**To:** Design
**Subject:** Tool-side plate for a small robot tool changer

Our customers' assembly robots swap grippers all day. We need the passive half of an automatic tool changer: one plate stays on each gripper while it waits in a stand, and the robot picks it up with air and signals connected. The robot half will be drawn afterwards, to suit the face you settle. It carries all the actuation. We expect 400 plates a year.

**Given interfaces**
- Tool: four tapped M4 holes on a 53 mm circle, a 25 H7 recess 3 mm deep, and a 4 mm dowel on the same circle, midway between two screws.
- Air fittings: M5.
- Tool cable: 15-way micro-D, MIL-DTL-83513, with 2-56 screws.

**Targets**
- At most 14 mm between tool and coupling face.
- Everything within 45 mm of the robot's axis, fittings and cable excepted.
- At most 125 g.
- Carry a 12 kg tool. Take 280 N pulling the halves apart, 400 N pressing them together and 20 Nm about any axis, without lasting set.
- Couple from 0.8 mm off sideways and a 1 mm gap, and in one orientation only.
- Return within 0.03 mm either way, at the plate's axis.
- Four separate air lines, 6 bar, 2 mm clear bore.
- Fifteen separate circuits, each 2.5 A at up to 100 V DC. The controller shuts off air and current before every change.
- Indoors, clean and dry, -30 to 70 °C.
- Three million changes.

We are a precision machine builder with lathes, mills, grinding and an assembly bench. Regular suppliers cover castings, sheet metal, mouldings, printed parts, heat treatment, surface finishing, cable work and standard hardware.

# The design

## What tries to part the halves

The 20 Nm tipping moment matters more than the 280 N pull. A lock on the axis holds the plate while the rim presses on the far side. Any break in the rim shortens that lever, so I take 28 mm: 20 / 0.028 = 714 N, plus 280 N, is 994 N. I size the lock for 1,060 N.

Twist goes to locating features. At 50 mm apart, each sees 20 / 0.05 = 400 N. I size the one that also takes side load for 630 N. That leaves 230 N, almost twice the weight of 12 kg. The other is sized for 500 N.

## One stud on the axis

A bayonet would need few parts, but it has to turn. With air openings 22.25 mm from the axis, a 30 degree turn drags each seal 11.7 mm sideways at every change. A straight approach avoids that, so I choose a central stud, gripped by 5 mm balls in the robot half. Nothing on the plate moves.

The stud is 7.98 mm across and stands 17.5 mm proud. Its groove has a 5.6 mm root: 1,060 / 24.6 mm² = 43 MPa. Above the groove a straight flank, 30 degrees from the axis, turns the balls' squeeze into pull. It can take a ball from a gap of about 1.5 mm. The tip narrows to 6 mm, so the stud finds an 8.2 mm bore from 1.1 mm off. That bore is loose enough to leave the locating to the pins.

The stud is pressed in from behind, and its 10.5 mm collar bears on the body: 1,060 N over 28.5 mm² is 37 MPa. The 0.02 mm press fit only has to steady it. Behind the collar sits a boss, 0.1 mm clear, held by three M3 screws. If docking ever pushes the stud back, the boss stops it. The same boss enters the tool's 25 mm recess.

## Two pins that cannot fight

Two round pins in 4.5 H7 bushes, each 0.03 mm slack, would bind once the spans differed by more than 0.03 mm. One round and one diamond pin accept about 0.059 mm, and still fix the angle. They sit 26.1 and 23.9 mm from the axis, so a plate turned half round will not couple.

Each pin is 4.47 mm across for a short land, then eases by 2.6 degrees a side, so that a tilted plate rights itself. A cone ends it at 2.4 mm. At the 4.1 mm neck, 630 N on a 1.6 mm lever gives about 150 MPa, which is light for hardened O1 tool steel.

## Pads in the rim

A pin-and-socket connector across the joint is out: micro-D contacts are made for hundreds of matings, not millions. Flat gold-plated pads meet spring pins in the robot half instead.

A contact block bolted outside the disc would be simplest to machine. This one is 15.75 mm deep and its connector stands out 7.15 mm, so it would reach more than 54 mm from the axis, against 45 allowed. I sink it into a pocket in the rim.

The pads stand in rows of four, five and six at 3.2 mm pitch, each row offset by half a pitch. One straight row would be 46.8 mm long and run into the tool screws. Between pad seats there is 1.15 mm of plastic, and 0.9 mm from a pad to the block's inner edge. IEC 60664-1 asks 0.75 mm at 125 V on a CTI 600 plastic at pollution degree 2, so the grade of PBT matters.

The connector comes pre-wired with 24 AWG leads, each soldered into the cup of its pad. The short row of poles feeds the nearest pads and one in the middle row, and the long row arches over it. Silicone then holds the leads. Cable pull goes through the jack posts and nuts into the housing.

## The disc that holds it

M4 heads sit in 8.8 mm wells on the 53 mm circle. A 63.5 mm disc leaves 0.85 mm outside them. The M5 fittings get 9.5 mm flat seats on the rim, and 12.5 mm of thickness leaves 1.5 mm above and below each. Each 2.5 mm air hole drops from the face into its port's drilling.

The body is about 28.5 cm³. In steel that is 220 g, so it is aluminium, about 77 g. I take 6061-T6 over 7075-T6, which may crack by stress corrosion under the steady hoop tension round pressed pins.

## Making 400 a year

Body and boss are turned from bar, drilled and milled, then hard anodised with fits and threads masked. Both pin holes are reamed in one set-up, as their span decides the fit. Pocket corners are rounded for the cutter.

The 100Cr6 stud and the O1 pins are turned, hardened and ground, so they carry reliefs where the wheel meets a shoulder. The diamond's flats are milled while soft.

The housing is milled from PBT plate; 400 pieces are too few for a mould, and milling needs no draft. Pads are turned from brass and plated. Small stainless sleeves take the housing screws' preload off the plastic. Screws, jack posts, nuts and the connector are bought.

## Putting it together

Press in the stud from behind, then the round pin, then the diamond pin, aligned on the first. The pins' shoulders stop 0.1 mm under the face. Fit the boss and its screws.

On the bench, press the pads into the housing, pass the leads through the window, seal the connector in and fit nuts and posts. With the block face down, solder the nearest row first, inspecting each row before leads cover it. Wash, test and pot. The finished block drops into its pocket, followed by sleeves and two M2.5 screws.

## Check against the brief

- **Interfaces:** met: 4.5 mm screw holes and a 4 H7 dowel hole on 53 mm, a 24.97 mm boss 2.5 mm into the 3 mm recess, M5 ports, micro-D with 2-56 posts. The supplier must still confirm the connector's rear body and its 24 AWG leads.
- **Thickness:** met, 12.5 mm of 14.
- **Reach:** met, 40.3 mm of 45, at the jack posts.
- **Mass:** met, about 113 g of 125: body 77, stud 11, boss 9, pins 5, the rest contact block and screws.
- **Loads:** stud and pins meet them with ample margin in tension and bending: 43 and 150 MPa, raised by about half at the grooves, against some 500 MPa in fatigue. The balls' pressure on the stud depends on the robot half, but at most six balls fit round the groove, each pressing the flank with 1,060 / (6 x sin 30°) = 353 N, by Hertz about 6,000 MPa. Hardened bearing steel dents from about 4,200 MPa, so the stud fails here as drawn. Its flank must be hollowed to just over the balls' radius and the pressure and the capture gap worked out anew, then tested. The 400 N of compression spreads over some 2,000 mm², 0.2 MPa. The dowel sees 20 / 0.0265 = 755 N if it takes all the twist, 31 MPa on its hole. The body round both pins is to be tested: only 2.9 mm of metal lies outside the round pin's hole, and I estimate 240 MPa of hoop stress from the tightest fit in the cold, and with the pin's own pressure added, the wall of the hole passes yield. The diamond pin's hole passes it too, as the 5.1 mm outside it lowers the hoop stress only a little and raises the pressure. Under load that means lasting set, so the target is missed as drawn. Before release the fit of both pins must be made light enough for cold and side load together, yet still tight at 70 °C.
- **Capture:** met, 1 mm sideways against 0.8, and about 1.5 mm of gap against 1.
- **One orientation:** met, by the unequal radii: half round, each pin is at least 2.2 mm off, and its tip enters only within 1.05 mm.
- **Return:** met on clearance. Play is (4.512 - 4.47) / 2 = 0.021 mm at each pin, 0.024 mm at the axis with the widest bush. The pins' lands still need a tolerance: about 0.009 mm on the diameter, wear included, uses up the 0.03 mm. Wear is to be tested.
- **Air:** 2.5 mm bore met, against 2; tightness at 6 bar to be tested with the robot half's seals.
- **Circuits:** fifteen, met. Creepage, 0.9 mm against 0.75, is met only while the face stays clean and dry. I estimate 3 A a lead with all loaded; heating is to be tested.
- **Temperature:** to be tested. At 70 °C the loosest pin, as fitted now, keeps at least 0.007 mm of its 0.011 mm interference; the stud may lose its press, and then relies on collar and boss.
- **Three million changes:** to be tested.
- **400 a year:** met by the processes chosen.

Known weak spots: the wall between the pocket and the nearest M4 wells is 0.39 mm, though little load reaches it. There are no air valves, and pads will burn if current is left on during a change. The contact block has no earth of its own, so the user must bond the tool and the cable's screen. Only the fifteen circuits cross the joint, though, and a chafed lead at 100 V could leave the gripper live. Before release the plate needs an earth path of its own across the joint, for the tool and the connector's shell; its resistance is to be measured. The model does not yet have any of these changes: it still has the stud's straight flank and the pins' present fit, and lacks the tolerance on their lands and this earth path.

design.py (build123d, millimetres) builds the pieces and their assembly, and ends with product, the parts list, where each made piece names the folder of its shop programs. Its other words: bodies: what moves as one, the first standing still; joins: how the copies of a body hold; order: each copy with the way it comes from, and how far; stands: false if it is held, hung or bolted down; mounted: what a wall, door or bench holds; part_of: the larger machine; in_place: wound, tied or threaded where it sits; yearly: how many are made in a year; spec: the ratings, loads, sizes and flows of such a product; harnesses: wires and cables with their ends, holds and runs, cut to length; tolerances: datums, sizes and fits that matter, by piece.

FILE: design.py
"""Tool plate of a robot tool changer: locking stud, two locating pins, four air passages, 15 contacts."""
from math import atan2, cos, degrees, radians, sin, sqrt, tan

from build123d import *


# Body and stud have z = 0 on the coupling face; the contact block lies toward -y.
# Body
BODY_D, BODY_T = 63.5, 12.5
EDGE_BREAK = 0.2
BOLT_CIRCLE, BOLT_COUNT, BOLT_START = 53, 4, 45
BOLT_HOLE, BOLT_WELL, BOLT_WELL_DEPTH = 4.5, 8.8, 6  # for ISO 4762 M4; floors flat, not dished, so that the heads bear
AIR_CIRCLE, AIR_D, AIR_SPREAD = 44.5, 2.5, 22.5
AIR_ANGLES = [side + hand * AIR_SPREAD for side in (0, 180) for hand in (1, -1)]
PORT_THREAD, PORT_DRILL, PORT_SEAT, PORT_SEAT_DEPTH = 5, 4.2, 9.5, 0.6  # M5 x 0.8 air port, flat seat
PORT_THREAD_DEPTH, PORT_DEPTH = 6, 10  # from the seat
PORT_Z, PORT_SEAT_R = -BODY_T / 2, BODY_D / 2 - PORT_SEAT_DEPTH
DOWEL_ANGLE, DOWEL_D, DOWEL_DEPTH = 90, 4, 6  # H7 hole for the tool's ISO 8734 dowel, on the bolt circle
DOWEL_DRILL, DOWEL_DRILL_DEPTH = 3.8, 7
DRILL_POINT = 118

# Locking stud
STUD_BORE, STUD_PLAY, STUD_H = 8, 0.02, 17.5
STUD_TIP_D, STUD_TAPER, STUD_TIP_R = 6, 1.5, 0.4
GROOVE_Z, GROOVE_R, GROOVE_ROOT_D = 12.7, 2.5, 5.6
FLANK_ANGLE = 30
STUD_TIGHT, STUD_SEAT_Z, STUD_LEAD = 0.02, -2.5, 0.5  # pressed seat, below the countersinks
COLLAR_D, COLLAR_T, RELIEF_R = 10.5, 3, 0.5
BORE_CHAMFER = 0.3  # clears the radius under the collar
STUD_D, STUD_SEAT_D = STUD_BORE - STUD_PLAY, STUD_BORE + STUD_TIGHT
# Radius and height at which the flank leaves the groove's round root, and at which it ends in the head
FLANK_FOOT = GROOVE_ROOT_D / 2 + GROOVE_R * (1 - cos(radians(FLANK_ANGLE))), GROOVE_Z + GROOVE_R * sin(radians(FLANK_ANGLE))
FLANK_LIP = STUD_D / 2, FLANK_FOOT[1] + (STUD_D / 2 - FLANK_FOOT[0]) / tan(radians(FLANK_ANGLE))

# Pilot boss, which also backs the stud's collar
RECESS_D, RECESS_DEPTH = 25, 5
BOSS_PLAY, BOSS_PROUD, BOSS_CHAMFER, COLLAR_BORE = 0.03, 2.5, 0.5, 11
COLLAR_GAP = 0.1  # behind the collar, so that the boss always seats flat on the recess's floor
BOSS_D, BOSS_T, RECESS_Z = RECESS_D - BOSS_PLAY, RECESS_DEPTH + BOSS_PROUD, RECESS_DEPTH - BODY_T
CSK_CIRCLE, CSK_START = 16, 30
CSK_COUNT = 3
CSK_THREAD, CSK_LENGTH, CSK_HEAD, CSK_KEY, CSK_HOLE, CSK_SUNK = 3, 14, 6.72, 2, 3.4, 0.1  # ISO 10642 M3
CSK_SINK = CSK_HEAD + 2 * CSK_SUNK

# Locating pins: (radius, angle), unequal so that the plate couples one way only
DIAMOND_AT, ROUND_AT = (23.9, 3), (26.1, 185)
PIN_BUSH, PIN_H, PIN_TIP_D, PIN_TAPER, PIN_BORE = 4.5, 7.7, 2.4, 1.6, 5.5
PIN_SHANK, PIN_TIGHT, PIN_LEAD, PIN_LEAD_ANGLE = 10, 0.024, 0.8, 15  # H6/s5 in the body, which stays tight when warm
PIN_PLAY, PIN_SUNK = 0.03, 0.1  # in the robot half's H7 bushes; shoulder under the face
PIN_LAND, PIN_NOSE_D = 2, 4.1  # full size only this high, then eased up to the cone, so that a tilted plate can't jam
PIN_NECK_D = 4.1  # grinding relief at the shoulder
PIN_D, PIN_SHANK_D = PIN_BUSH - PIN_PLAY, PIN_BORE + PIN_TIGHT
DIAMOND_FLAT, DIAMOND_ANGLE = 1.7, 30  # four flats, from the axis; lands turned across the line of the pins
DIAMOND_ROOT_R = 0.76  # at the foot of the flats

# Contact housing; its own z = 0 is its face
# The PBT is a halogen-free grade of CTI 600: IEC 60664-1 asks 0.75 of creepage on it at 125 V and pollution degree 2
BLOCK_W = 27.6
BLOCK_END_W, BLOCK_IN, BLOCK_OUT, BLOCK_R = 23.8, -16, -BODY_D / 2, 3.2
BLOCK_SUNK, BLOCK_PLAY, WINDOW_PLAY = 0.2, 0.15, 0.1
BLOCK_T = BODY_T - 2 * BLOCK_SUNK
BLOCK_RIM = -sqrt((BODY_D / 2) ** 2 - (BLOCK_W / 2) ** 2)
NOTCH_X, NOTCH_Y, NOTCH_R, NOTCH_DEPTH = 8, -21.7, 2.5, 3
EAR_DEPTH = 6  # two ears rest on ledges, and a keel goes through between them
EARS = [(BLOCK_W / 2, BLOCK_IN)]
KEEL = [(BLOCK_W / 2, -26), (9.2, -21.5), (7, BLOCK_IN)]  # corners, from the rim inward
LEDGE_Z = -BLOCK_SUNK - EAR_DEPTH
CAP_X, CAP_Y = 11, -19
CAP_THREAD, CAP_LENGTH, CAP_HEAD, CAP_KEY, CAP_HOLE = 2.5, 8, 4.5, 2, 2.7  # ISO 4762 M2.5
CAP_PLACES = [(CAP_X, CAP_Y), (-CAP_X, CAP_Y)]
SLEEVE_HOLE, SLEEVE_PLAY, SLEEVE_L = 3.6, 0.05, EAR_DEPTH - NOTCH_DEPTH  # steel sleeves take the screws' preload off the ears
ROOM_TOP, ROOM_MARGIN, ROOM_NECK_W, POTTING_SUNK = -3, 1.05, 13, 0.3  # wiring room
END_WALL = 3.2  # between the connector's flange and the nuts of its posts
ROOM_OUT = BLOCK_OUT + END_WALL

# Contact pads
PAD_D, PAD_PITCH, PAD_ROWS, PAD_Y = 2, 3.2, (4, 5, 6), -17.9
PAD_HEAD_T, PAD_SEAT, PAD_HOLE, PAD_TIGHT, PAD_LEAD = 1, 2.05, 1.5, 0.014, 0.3  # the shank's straight knurl is drawn plain
PAD_L, PAD_TAIL_D, CUP_D, CUP_DEPTH = 4.5, 1.3, 0.8, 1.5  # solder cup for 24 AWG, low enough for its lead to bend into it
PAD_ROW_PITCH = PAD_PITCH * sin(radians(60))
PADS = [((i - (n - 1) / 2) * PAD_PITCH, PAD_Y - row * PAD_ROW_PITCH) for row, n in enumerate(PAD_ROWS) for i in range(n)]

# Micro-D plug, 15 poles, MIL-DTL-83513 mating face in a low-profile shell; its own z = 0 is the flange's back
PLUG_Z, FLANGE_W, FLANGE_H, FLANGE_T, FLANGE_HOLE = -8.2, 23.8, 5.1, 2.4, 2.35
SHELL_W, SHELL_H, SHELL_L, SHELL_R, SHELL_SLOPE, SHELL_WALL = 12.3, 4.65, 4.65, 0.8, 10, 0.3
BACK_W, BACK_H, BACK_L, BACK_R = 14.2, 4.4, 3, 1.2  # the largest rear body of a low-profile size 15
POLE_ROWS, POLE_PITCH, POLE_ROW_PITCH, POLE_D, POLE_SOCKET = (8, 7), 1.27, 1.09, 0.6, 0.9  # poles 1 to 8 and 9 to 15
POLES = [(((n - 1) / 2 - i) * POLE_PITCH, (row - 0.5) * POLE_ROW_PITCH) for row, n in enumerate(POLE_ROWS) for i in range(n)]
POST_SPAN, POST_AF, POST_H, POST_THREAD, POST_LEAD = 18.16, 3.18, 4.75, 2.18, 0.454  # 2-56 UNC
POST_STUD, POST_BORE = 7.9, 3.5
NUT_AF, NUT_T = 4.76, 1.6  # ASME B18.6.3 square nut; the floor of its slot keeps it from turning
NUT_FLOOR = PLUG_Z + NUT_AF / 2

# Leads, in the order of the poles. The short row feeds the nearest pads and the long row arches over it, so that none cross
LEAD_WIRE, LEAD_AMPS = "AWG24 ETFE 600 V", 3  # M22759/33, sized for all 15 under load, etched so that the potting grips
LEAD_COLOURS = ("black", "brown", "red", "orange", "yellow", "green", "blue", "violet", "grey", "white")  # they repeat from pole 11
LEAD_PADS = (9, 4, 8, 3, 2, 6, 1, 5, 15, 14, 13, 7, 12, 11, 10)
LEAD_LENGTHS = (11, 14.5, 11, 14.5, 14.5, 11, 14.5, 11, 8.5, 7.5, 7, 10, 7, 7.5, 8.5)  # free lengths, each with a bow of slack
LEAD_CROOK = [(3, 3.8), (1.2, 3.5)]  # the short row is formed over a pin of 4: how far before and above its cup a lead passes

ROLL = 54


def polar(radius, angle):
    return radius * cos(radians(angle)), radius * sin(radians(angle))


def point_length(d):
    return d / 2 / tan(radians(DRILL_POINT / 2))


def mirrored(half):
    """The corners of a whole outline from those of its right half."""
    return half + [(-x, y) for x, y in reversed(half)]


def block_outline(corners, grow=0):
    """Outline of the contact housing at the level of its EARS or of its KEEL."""
    with BuildSketch() as outline:
        Polygon(*mirrored([(BLOCK_END_W / 2, BLOCK_OUT), (BLOCK_W / 2, BLOCK_RIM), *corners]), align=None)
        fillet(outline.vertices().sort_by(Axis.Y)[4:], BLOCK_R)
        if grow:
            offset(amount=grow, kind=Kind.INTERSECTION)
    return outline.sketch


def room_outline():
    """The wiring room follows the field of pads, and a neck leads to the connector."""
    with BuildSketch() as outline:
        Polygon(*mirrored([PADS[-1], PADS[PAD_ROWS[0] - 1]]), align=None)
        offset(amount=ROOM_MARGIN)
        with Locations((0, ROOM_OUT)):
            RectangleRounded(ROOM_NECK_W, PADS[-1][1] - ROOM_OUT + ROOM_MARGIN, ROOM_MARGIN, align=(Align.CENTER, Align.MIN))
    return outline.sketch


def nut_slot():
    """One slot behind the end wall takes both nuts."""
    with BuildSketch() as outline:
        with Locations((0, ROOM_OUT + ROOM_MARGIN)):
            SlotCenterToCenter(POST_SPAN + NUT_AF, 2 * ROOM_MARGIN)
    return outline.sketch


def lead_bay():
    """Down to the nuts' floor the neck is opened, for the outer leads and the soldering iron"""
    with BuildSketch() as outline:
        Polygon(*mirrored([((POST_SPAN + FLANGE_HOLE) / 2, ROOM_OUT + ROOM_MARGIN), PADS[-1]]), align=None)
        offset(amount=ROOM_MARGIN)
    return outline.sketch


def drilled_hole(plane, d, depth):
    """A blind hole with its drill point, into the work from a plane."""
    with BuildPart() as hole:
        with Locations(plane):
            Cylinder(d / 2, depth, align=(Align.CENTER, Align.CENTER, Align.MAX))
        with Locations(plane.offset(-depth)):
            Cone(0, d / 2, point_length(d), align=(Align.CENTER, Align.CENTER, Align.MAX))
    return hole.part


def make_body():
    with BuildPart() as body:
        with BuildSketch():
            Circle(BODY_D / 2)
        extrude(amount=-BODY_T)
        chamfer(body.edges().filter_by(GeomType.CIRCLE), EDGE_BREAK)
        # Stud bore, and the recess for the pilot boss
        Hole(STUD_BORE / 2)
        with BuildSketch(Plane.XY.offset(RECESS_Z)):
            Circle(RECESS_D / 2)
        extrude(amount=-RECESS_DEPTH, mode=Mode.SUBTRACT)
        chamfer(body.edges().filter_by(GeomType.CIRCLE).filter_by_position(Axis.Z, RECESS_Z, RECESS_Z).sort_by(SortBy.RADIUS)[0], BORE_CHAMFER)
        with PolarLocations(CSK_CIRCLE / 2, CSK_COUNT, CSK_START):
            CounterSinkHole(CSK_HOLE / 2, CSK_SINK / 2, counter_sink_angle=90)
        # Tool screws and locating pins
        with PolarLocations(BOLT_CIRCLE / 2, BOLT_COUNT, BOLT_START):
            CounterBoreHole(BOLT_HOLE / 2, BOLT_WELL / 2, BOLT_WELL_DEPTH)
        with Locations(polar(*DIAMOND_AT), polar(*ROUND_AT)):
            Hole(PIN_BORE / 2)
        # Dowel hole in the tool face, midway between two screws
        tool_face = Plane((*polar(BOLT_CIRCLE / 2, DOWEL_ANGLE), -BODY_T), z_dir=(0, 0, -1))
        with Locations(tool_face):
            Hole(DOWEL_D / 2, DOWEL_DEPTH)
        add(drilled_hole(tool_face, DOWEL_DRILL, DOWEL_DRILL_DEPTH), mode=Mode.SUBTRACT)
        # Air passages: each hole in the face meets a port in the rim
        for angle in AIR_ANGLES:
            seat = Plane((*polar(PORT_SEAT_R, angle), PORT_Z), x_dir=(0, 0, 1), z_dir=(*polar(1, angle), 0))
            with BuildSketch(seat):
                Circle(PORT_SEAT / 2)
            extrude(amount=PORT_SEAT_DEPTH, mode=Mode.SUBTRACT)
            with BuildSketch(seat):
                Circle(PORT_THREAD / 2)
            extrude(amount=-PORT_THREAD_DEPTH, mode=Mode.SUBTRACT)
            add(drilled_hole(seat, PORT_DRILL, PORT_DEPTH), mode=Mode.SUBTRACT)
            with Locations(polar(AIR_CIRCLE / 2, angle)):
                Hole(AIR_D / 2, -PORT_Z)
        # Pocket for the contact housing, with a tapped ledge on each side
        extrude(block_outline(EARS, BLOCK_PLAY), amount=LEDGE_Z, mode=Mode.SUBTRACT)
        extrude(block_outline(KEEL, BLOCK_PLAY), amount=-BODY_T, mode=Mode.SUBTRACT)
        with Locations(*CAP_PLACES):
            Hole(CAP_THREAD / 2)
    return body.part


def make_stud():
    with BuildPart() as stud:
        with BuildSketch(Plane.XZ) as section:
            Polygon((0, RECESS_Z - COLLAR_T), (COLLAR_D / 2, RECESS_Z - COLLAR_T), (COLLAR_D / 2, RECESS_Z),
                    (STUD_SEAT_D / 2, RECESS_Z), (STUD_SEAT_D / 2, STUD_SEAT_Z), (STUD_D / 2, STUD_SEAT_Z + STUD_LEAD),
                    (STUD_D / 2, STUD_H - STUD_TAPER), (STUD_TIP_D / 2, STUD_H), (0, STUD_H), align=None)
            fillet(section.vertices().group_by(Axis.Y)[-1].sort_by(Axis.X)[-1], STUD_TIP_R)
            # Groove for the balls of the robot half
            with Locations((GROOVE_ROOT_D / 2 + GROOVE_R, GROOVE_Z)):
                Circle(GROOVE_R, mode=Mode.SUBTRACT)
            Polygon(FLANK_FOOT, (STUD_D, GROOVE_Z), FLANK_LIP, align=None, mode=Mode.SUBTRACT)
            # Grinding relief at the collar
            with Locations((STUD_BORE / 2 + RELIEF_R / 2, RECESS_Z + RELIEF_R)):
                Circle(RELIEF_R, mode=Mode.SUBTRACT)
        revolve(axis=Axis.Z)
        chamfer(stud.faces().sort_by(Axis.Z)[0].edges(), EDGE_BREAK)
    return stud.part


def make_boss():
    with BuildPart() as boss:
        with BuildSketch():
            Circle(BOSS_D / 2)
        extrude(amount=-BOSS_T)
        chamfer(boss.edges().filter_by(GeomType.CIRCLE), BOSS_CHAMFER)
        Hole(COLLAR_BORE / 2, COLLAR_T + COLLAR_GAP)
        with PolarLocations(CSK_CIRCLE / 2, CSK_COUNT, CSK_START):
            Hole(CSK_THREAD / 2)
    return boss.part


def make_round_pin():
    shank_r = PIN_SHANK_D / 2
    with BuildPart() as pin:
        with BuildSketch(Plane.XZ):
            Polygon((0, -PIN_SHANK), (shank_r - PIN_LEAD * tan(radians(PIN_LEAD_ANGLE)), -PIN_SHANK),
                    (shank_r, PIN_LEAD - PIN_SHANK), (shank_r, 0), (PIN_NECK_D / 2 + RELIEF_R, 0), (PIN_D / 2, RELIEF_R), (PIN_D / 2, PIN_LAND),
                    (PIN_NOSE_D / 2, PIN_H - PIN_TAPER), (PIN_TIP_D / 2, PIN_H), (0, PIN_H), align=None)
            # Grinding relief at the shoulder
            with Locations((PIN_NECK_D / 2 + RELIEF_R, RELIEF_R)):
                Circle(RELIEF_R, mode=Mode.SUBTRACT)
        revolve(axis=Axis.Z)
    return pin.part


def make_diamond_pin():
    """The round pin with four flats; its two lands lie on y, across the line of the pins."""
    with BuildPart() as pin:
        add(make_round_pin())
        for angle in (DIAMOND_ANGLE, -DIAMOND_ANGLE, 180 + DIAMOND_ANGLE, 180 - DIAMOND_ANGLE):
            with BuildSketch(Plane.XZ.rotated((0, 0, angle))):
                with Locations((DIAMOND_FLAT, 0)):
                    RectangleRounded(PIN_D, 2 * PIN_H, DIAMOND_ROOT_R, align=Align.MIN)
            extrude(amount=PIN_D, both=True, mode=Mode.SUBTRACT)
    return pin.part


PLUG_FACE = Plane((0, BLOCK_OUT, PLUG_Z), x_dir=(1, 0, 0), z_dir=(0, -1, 0))
POST_PLACES = [(POST_SPAN / 2, 0), (-POST_SPAN / 2, 0)]


def make_housing():
    with BuildPart() as housing:
        extrude(block_outline(EARS), amount=-EAR_DEPTH)
        extrude(block_outline(KEEL), amount=-BLOCK_T)
        # Corner notches and holes for the two screws
        with BuildSketch():
            with Locations((NOTCH_X, NOTCH_Y)):
                RectangleRounded(BLOCK_W, BLOCK_W, NOTCH_R, align=Align.MIN)
            mirror(about=Plane.YZ)
        extrude(amount=-NOTCH_DEPTH, mode=Mode.SUBTRACT)
        with Locations(*CAP_PLACES):
            Hole(SLEEVE_HOLE / 2)
        # Pad seats, and the wiring room behind them
        with Locations(*PADS):
            CounterBoreHole(PAD_HOLE / 2, PAD_SEAT / 2, PAD_HEAD_T)
        with BuildSketch(Plane.XY.offset(ROOM_TOP)):
            add(room_outline())
        extrude(amount=-BLOCK_T, mode=Mode.SUBTRACT)
        # Window for the connector, holes for its posts, slot for their nuts, bay for its leads
        with BuildSketch(PLUG_FACE):
            RectangleRounded(BACK_W + 2 * WINDOW_PLAY, BACK_H + 2 * WINDOW_PLAY, BACK_R + WINDOW_PLAY)
        extrude(amount=-END_WALL - ROOM_MARGIN, mode=Mode.SUBTRACT)
        with Locations(PLUG_FACE), Locations(*POST_PLACES):
            Hole(FLANGE_HOLE / 2, END_WALL)
        with BuildSketch(Plane.XY.offset(NUT_FLOOR)):
            add(nut_slot() + lead_bay())
        extrude(amount=-BLOCK_T, mode=Mode.SUBTRACT)
    return housing.part


def make_sleeve():
    with BuildPart() as sleeve:
        with BuildSketch():
            Circle((SLEEVE_HOLE - SLEEVE_PLAY) / 2)
        extrude(amount=-SLEEVE_L)
        Hole(CAP_HOLE / 2)
    return sleeve.part


def make_pad():
    shank_r = (PAD_HOLE + PAD_TIGHT) / 2
    with BuildPart() as pad:
        with BuildSketch(Plane.XZ):
            Polygon((0, -PAD_L), (PAD_TAIL_D / 2, -PAD_L), (PAD_TAIL_D / 2, ROOM_TOP), (shank_r, ROOM_TOP + PAD_LEAD),
                    (shank_r, -PAD_HEAD_T), (PAD_D / 2, -PAD_HEAD_T), (PAD_D / 2, 0), (0, 0), align=None)
        revolve(axis=Axis.Z)
        add(drilled_hole(Plane((0, 0, -PAD_L), z_dir=(0, 0, -1)), CUP_D, CUP_DEPTH), mode=Mode.SUBTRACT)
    return pad.part


def make_potting():
    """Self-bonding silicone round the leads and nuts; it can be cut out to change a pad or the connector"""
    with BuildPart() as potting:
        for outline, floor in ((room_outline(), ROOM_TOP), (nut_slot() + lead_bay(), NUT_FLOOR)):
            with BuildSketch(Plane.XY.offset(floor)):
                add(outline)
            extrude(amount=POTTING_SUNK - BLOCK_T - floor)
        # It runs into the window, up to the roots of the leads
        with BuildSketch(PLUG_FACE.offset(-END_WALL)):
            RectangleRounded(BACK_W, BACK_H, BACK_R)
        extrude(amount=END_WALL - BACK_L)
        with Locations(*PADS):
            add(make_pad(), mode=Mode.SUBTRACT)
            Hole(CUP_D / 2, PAD_L)
        with Locations(PLUG_FACE.offset(-END_WALL)), Locations(*POST_PLACES):
            Box(NUT_AF, NUT_AF, NUT_T, align=(Align.CENTER, Align.CENTER, Align.MAX), mode=Mode.SUBTRACT)
            Hole(POST_THREAD / 2, POST_STUD - FLANGE_T - END_WALL)
    return potting.part


def d_outline(inset=0):
    with BuildSketch() as outline:
        Trapezoid(SHELL_W + 2 * SHELL_R * tan(radians(SHELL_SLOPE)), SHELL_H, 90 - SHELL_SLOPE)
        fillet(outline.vertices(), SHELL_R)
        if inset:
            offset(amount=-inset)
    return outline.sketch


def make_plug_shell():
    with BuildPart() as shell:
        with BuildSketch():
            Rectangle(FLANGE_W, FLANGE_H)
            with Locations(*POST_PLACES):
                Circle(FLANGE_HOLE / 2, mode=Mode.SUBTRACT)
        extrude(amount=FLANGE_T)
        extrude(d_outline(), amount=FLANGE_T + SHELL_L)
        extrude(d_outline(SHELL_WALL), amount=FLANGE_T + SHELL_L, mode=Mode.SUBTRACT)
    return shell.part


def make_plug_insert():
    with BuildPart() as insert:
        with BuildSketch():
            RectangleRounded(BACK_W, BACK_H, BACK_R)
        extrude(amount=-BACK_L)
        extrude(d_outline(SHELL_WALL), amount=FLANGE_T + SHELL_L)
        with Locations(Plane.XY.offset(FLANGE_T + SHELL_L)), Locations(*POLES):
            CounterBoreHole(POLE_D / 2, POLE_SOCKET / 2, SHELL_L)
    return insert.part


def make_plug_contact():
    """A twist pin, crimped to its lead, drawn as a plain pin"""
    with BuildPart() as contact:
        with BuildSketch(Plane.XY.offset(-BACK_L)):
            Circle(POLE_D / 2)
        extrude(amount=BACK_L + FLANGE_T + SHELL_L - SHELL_WALL)
    return contact.part


def make_jack_post():
    with BuildPart() as post:
        with BuildSketch():
            RegularPolygon(POST_AF / 2, 6, major_radius=False, rotation=30)
        extrude(amount=POST_H)
        with BuildSketch():
            Circle(POST_THREAD / 2)
        extrude(amount=-POST_STUD)
        with Locations((0, 0, POST_H)):
            Hole(POST_THREAD / 2, POST_BORE)
    return post.part


def make_post_nut():
    with BuildPart() as nut:
        with BuildSketch():
            Rectangle(NUT_AF, NUT_AF)
        extrude(amount=-NUT_T)
        Hole(POST_THREAD / 2)
    return nut.part


def make_countersunk_screw():
    with BuildPart() as screw:
        with BuildSketch(Plane.XZ):
            Polygon((0, -CSK_LENGTH), (CSK_THREAD / 2, -CSK_LENGTH), (CSK_THREAD / 2, (CSK_THREAD - CSK_HEAD) / 2),
                    (CSK_HEAD / 2, 0), (0, 0), align=None)
        revolve(axis=Axis.Z)
        with BuildSketch():
            RegularPolygon(CSK_KEY / 2, 6, major_radius=False)
        extrude(amount=-CSK_THREAD / 2, mode=Mode.SUBTRACT)
    return screw.part


def make_cap_screw():
    with BuildPart() as screw:
        with BuildSketch():
            Circle(CAP_HEAD / 2)
        extrude(amount=CAP_THREAD)
        chamfer(screw.edges().sort_by(Axis.Z)[-1], EDGE_BREAK)
        with BuildSketch():
            Circle(CAP_THREAD / 2)
        extrude(amount=-CAP_LENGTH)
        with BuildSketch(Plane.XY.offset(CAP_THREAD)):
            RegularPolygon(CAP_KEY / 2, 6, major_radius=False)
        extrude(amount=-CAP_THREAD / 2, mode=Mode.SUBTRACT)
    return screw.part


PLATE = Pos(0, 0, BODY_D / 2) * Rot(90, 0, 0) * Rot(0, 0, ROLL)
BLOCK = PLATE * Pos(0, 0, -BLOCK_SUNK)
PLUG = BLOCK * PLUG_FACE.location
PIN_SPAN = Vector(polar(*DIAMOND_AT)) - Vector(polar(*ROUND_AT))
PIN_LINE = degrees(atan2(PIN_SPAN.Y, PIN_SPAN.X))

if __name__ == "__main__":
    pad, contact, post = make_pad(), make_plug_contact(), make_jack_post()
    countersunk, cap, sleeve, nut = make_countersunk_screw(), make_cap_screw(), make_sleeve(), make_post_nut()
    assembly = Compound(children=[
        PLATE * make_body(),  # Body-1
        PLATE * make_stud(),  # Locking stud-1
        PLATE * Pos(0, 0, RECESS_Z) * make_boss(),  # Pilot boss-1
        *[PLATE * place * Pos(0, 0, -CSK_SUNK) * countersunk for place in PolarLocations(CSK_CIRCLE / 2, CSK_COUNT, CSK_START)],  # Boss screw
        PLATE * Pos(*polar(*ROUND_AT), -PIN_SUNK) * make_round_pin(),  # Round pin-1
        PLATE * Pos(*polar(*DIAMOND_AT), -PIN_SUNK) * Rot(0, 0, PIN_LINE) * make_diamond_pin(),  # Diamond pin-1
        BLOCK * make_housing(),  # Contact housing-1
        *[BLOCK * Pos(place) * pad for place in PADS],  # Contact pad
        BLOCK * make_potting(),  # Potting-1
        *[BLOCK * Pos(*place, -NOTCH_DEPTH) * sleeve for place in CAP_PLACES],  # Ear sleeve
        *[BLOCK * Pos(*place, -NOTCH_DEPTH) * cap for place in CAP_PLACES],  # Housing screw
        PLUG * make_plug_shell(),  # Connector shell-1
        PLUG * make_plug_insert(),  # Connector insert-1
        *[PLUG * Pos(place) * contact for place in POLES],  # Connector contact
        *[PLUG * Pos(*place, FLANGE_T) * post for place in POST_PLACES],  # Jack post
        *[PLUG * Pos(*place, -END_WALL) * nut for place in POST_PLACES],  # Post nut
    ])


def at(frame, *point):
    return [round(v, 3) for v in (frame * Pos(*point)).position]


def way(frame, *direction):
    return at(Location((0, 0, 0), frame.orientation), *direction)


def copies(name, count):
    return [f"{name}-{i + 1}" for i in range(count)]


def contact_leads():
    """The connector's own leads, each soldered into the cup of one pad; the potting holds them from end to end."""
    ends, runs, wires = {}, [], []
    for n, (place, number, length, colour) in enumerate(zip(POLES, LEAD_PADS, LEAD_LENGTHS, 2 * LEAD_COLOURS), 1):
        pole, pad, cup = f"pole{n}", f"pad{number}", Vector(*PADS[number - 1], -PAD_L)
        ends[pole] = {"on": f"Connector contact-{n}", "by": "lead", "at": at(PLUG, *place, -BACK_L), "out": way(PLUG, 0, 0, -1)}
        ends[pad] = {"on": f"Contact pad-{number}", "by": "solder", "at": at(BLOCK, *cup), "out": BACK}
        if n <= POLE_ROWS[0]:
            runs.append([pole, length, pad])
        else:
            toward_pole = Vector(place[0] - cup.X, BLOCK_OUT + BACK_L - cup.Y).normalized()
            crook = [at(BLOCK, *(cup + toward_pole * before - Vector(0, 0, above))) for before, above in LEAD_CROOK]
            runs.append({"via": [pole, length, *crook, pad], "dressed": True})
        wires.append([f"CH{n}", f"{pole}.1", f"{pad}.1", f"{LEAD_WIRE} {colour}", LEAD_AMPS])
    return {"name": "Contact leads", "after": "Jack post-2", "ends": ends, "runs": runs, "wires": wires}


FRONT, BACK, OUTWARD = way(PLATE, 0, 0, 1), way(PLATE, 0, 0, -1), way(PLUG, 0, 0, 1)
CONNECTOR = "micro-D plug, 15 poles, low-profile shell, pre-wired 24 AWG ETFE in ten colours, 3 A"

product = {
    "name": "Robot tool changer, tool plate with 15 contacts",
    "yearly": 400,
    "pieces": {
        "Body": {"folder": "body", "material": "aluminium 6061-T6", "finish": "#4a4a4c anodised aluminium"},
        "Locking stud": {"folder": "stud", "material": "bearing steel 100Cr6", "finish": "steel"},
        "Pilot boss": {"folder": "boss", "material": "aluminium 6061-T6", "finish": "#4a4a4c anodised aluminium"},
        "Round pin": {"folder": "round_pin", "material": "tool steel O1", "finish": "steel"},
        "Diamond pin": {"folder": "diamond_pin", "material": "tool steel O1", "finish": "steel"},
        "Contact housing": {"folder": "housing", "material": "PBT-GF30 V0", "finish": "black plastic"},
        "Ear sleeve": {"folder": "sleeve", "material": "stainless steel 303", "finish": "stainless steel"},
        "Contact pad": {"folder": "pad", "material": "brass C360", "finish": "gold"},
        "Potting": {"folder": "potting", "material": "silicone", "finish": "black plastic"},
        "Boss screw": {"bought": f"ISO10642 M{CSK_THREAD}x{CSK_LENGTH}", "finish": "blackened steel"},
        "Housing screw": {"bought": f"ISO4762 M{CAP_THREAD}x{CAP_LENGTH}", "finish": "stainless steel"},
        "Connector shell": {"bought": CONNECTOR, "material": "aluminium", "finish": "nickel"},
        "Connector insert": {"bought": CONNECTOR, "material": "PBT-GF30 V0", "finish": "black plastic"},
        "Connector contact": {"bought": CONNECTOR, "material": "beryllium copper", "finish": "gold"},
        "Jack post": {"bought": "micro-D jack post 2-56 UNC", "material": "stainless steel 303", "finish": "stainless steel", "threads": [
            {"male": True, "d": POST_THREAD, "pitch": POST_LEAD, "from": [0, 0, 0], "to": [0, 0, -POST_STUD]},
            {"male": False, "d": POST_THREAD, "pitch": POST_LEAD, "from": [0, 0, POST_H], "to": [0, 0, POST_H - POST_BORE]}]},
        "Post nut": {"bought": "square nut 2-56 UNC, ASME B18.6.3", "material": "stainless steel 304", "finish": "stainless steel", "threads": [
            {"male": False, "d": POST_THREAD, "pitch": POST_LEAD, "from": [0, 0, 0], "to": [0, 0, -NUT_T]}]},
    },
    "bodies": {"plate": []},
    # Screws and jack posts also take threadlocker, and the potting grips as it is poured, with no glue of its own
    "joins": [["Round pin-1", "Body-1", "press"], ["Diamond pin-1", "Body-1", "press"], ["Locking stud-1", "Body-1", "press"],
              ["Connector insert-1", "Contact housing-1", "glue"],  # a bead of sealant round the rear body shuts the window for the pour
              ["Potting-1", "Contact housing-1", "glue"],
              *[[name, "Contact housing-1", "press"] for name in copies("Contact pad", len(PADS))],
              *[[name, "Potting-1", "glue"] for name in copies("Contact pad", len(PADS)) + copies("Post nut", 2)]],
    "harnesses": [contact_leads()],
    "order": [
        {"put": ["Body-1"]},
        {"put": ["Locking stud-1"], "from": BACK, "travel": 35},
        # The press tool stops on the face; for the diamond pin it fits the flats and lines up on the round pin
        {"put": ["Round pin-1"], "from": FRONT, "travel": 15},
        {"put": ["Diamond pin-1"], "from": FRONT, "travel": 15},
        {"put": ["Pilot boss-1"], "from": BACK, "travel": 15},
        {"put": copies("Boss screw", CSK_COUNT), "from": FRONT, "travel": 20},
        {"group": "contact block", "steps": [
            {"put": ["Contact housing-1"]},
            {"put": copies("Contact pad", len(PADS)), "from": FRONT, "travel": 10},
            # The leads, cut, stripped and tinned, go through the window ahead of their connector
            {"put": ["Connector shell-1", "Connector insert-1", *copies("Connector contact", len(POLES))], "from": OUTWARD, "travel": 10},
            {"put": copies("Post nut", 2), "from": BACK, "travel": 10},
            {"put": copies("Jack post", 2), "from": OUTWARD, "travel": 15},
            # The block lies face down on an aluminium plate, which cools the pads and keeps them flush. The leads are
            # soldered through the open back, the nearest row of pads first, then washed and tested before the pour
            {"put": ["Potting-1"], "in_place": "poured"}]},
        {"put": ["@contact block"], "from": FRONT, "travel": 20},
        {"put": copies("Ear sleeve", 2), "from": FRONT, "travel": 10},
        {"put": copies("Housing screw", 2), "from": FRONT, "travel": 15},
    ],
    "tolerances": {
        "Body": {"features": [{"at": [*polar(*place), -PIN_SHANK / 2], "size": "H6"} for place in (ROUND_AT, DIAMOND_AT)]},
        **{pin: {"features": [{"at": [PIN_SHANK_D / 2, 0, -PIN_SHANK / 2], "size": [-0.005, 0]}]} for pin in ("Round pin", "Diamond pin")}},
    "stands": False,
    "mounted": ["Body-1"],  # on its tool, by four M4 screws of the user's
    "part_of": "robot tool changer",
    "spec": {
        "size": [70, 32.5, BODY_D],
        "grams": 113,
        "celsius": [-35, 80],
        "volts": 120,
        "mates": [["Body-1", f"PCD {BOLT_CIRCLE}"], ["Body-1", f"M{PORT_THREAD}"], ["Pilot boss-1", f"pilot {RECESS_D}"],
                  ["Body-1", f"dowel {DOWEL_D} H7", at(PLATE, *polar(BOLT_CIRCLE / 2, DOWEL_ANGLE), -BODY_T), FRONT], ["Connector shell-1", "micro-D 15"]],
        "loads": [
            {"on": "Locking stud-1", "newtons": 1060, "way": FRONT, "at": at(PLATE, 0, 0, GROOVE_Z)},
            {"on": "Body-1", "newtons": 445, "way": BACK},
            {"on": "Round pin-1", "newtons": 630, "way": way(PLATE, 0, -1, 0), "at": at(PLATE, *polar(*ROUND_AT), PIN_LAND)},
            {"on": "Diamond pin-1", "newtons": 500, "way": way(PLATE, 0, 1, 0), "at": at(PLATE, *polar(*DIAMOND_AT), PIN_LAND)}],
        "flows": [{"of": "air", "bar": 7, "bore": 2, "in": at(PLATE, *polar(AIR_CIRCLE / 2, angle), -1),
                   "out": at(PLATE, *polar(PORT_SEAT_R - 1, angle), PORT_Z)} for angle in AIR_ANGLES],
    },
}
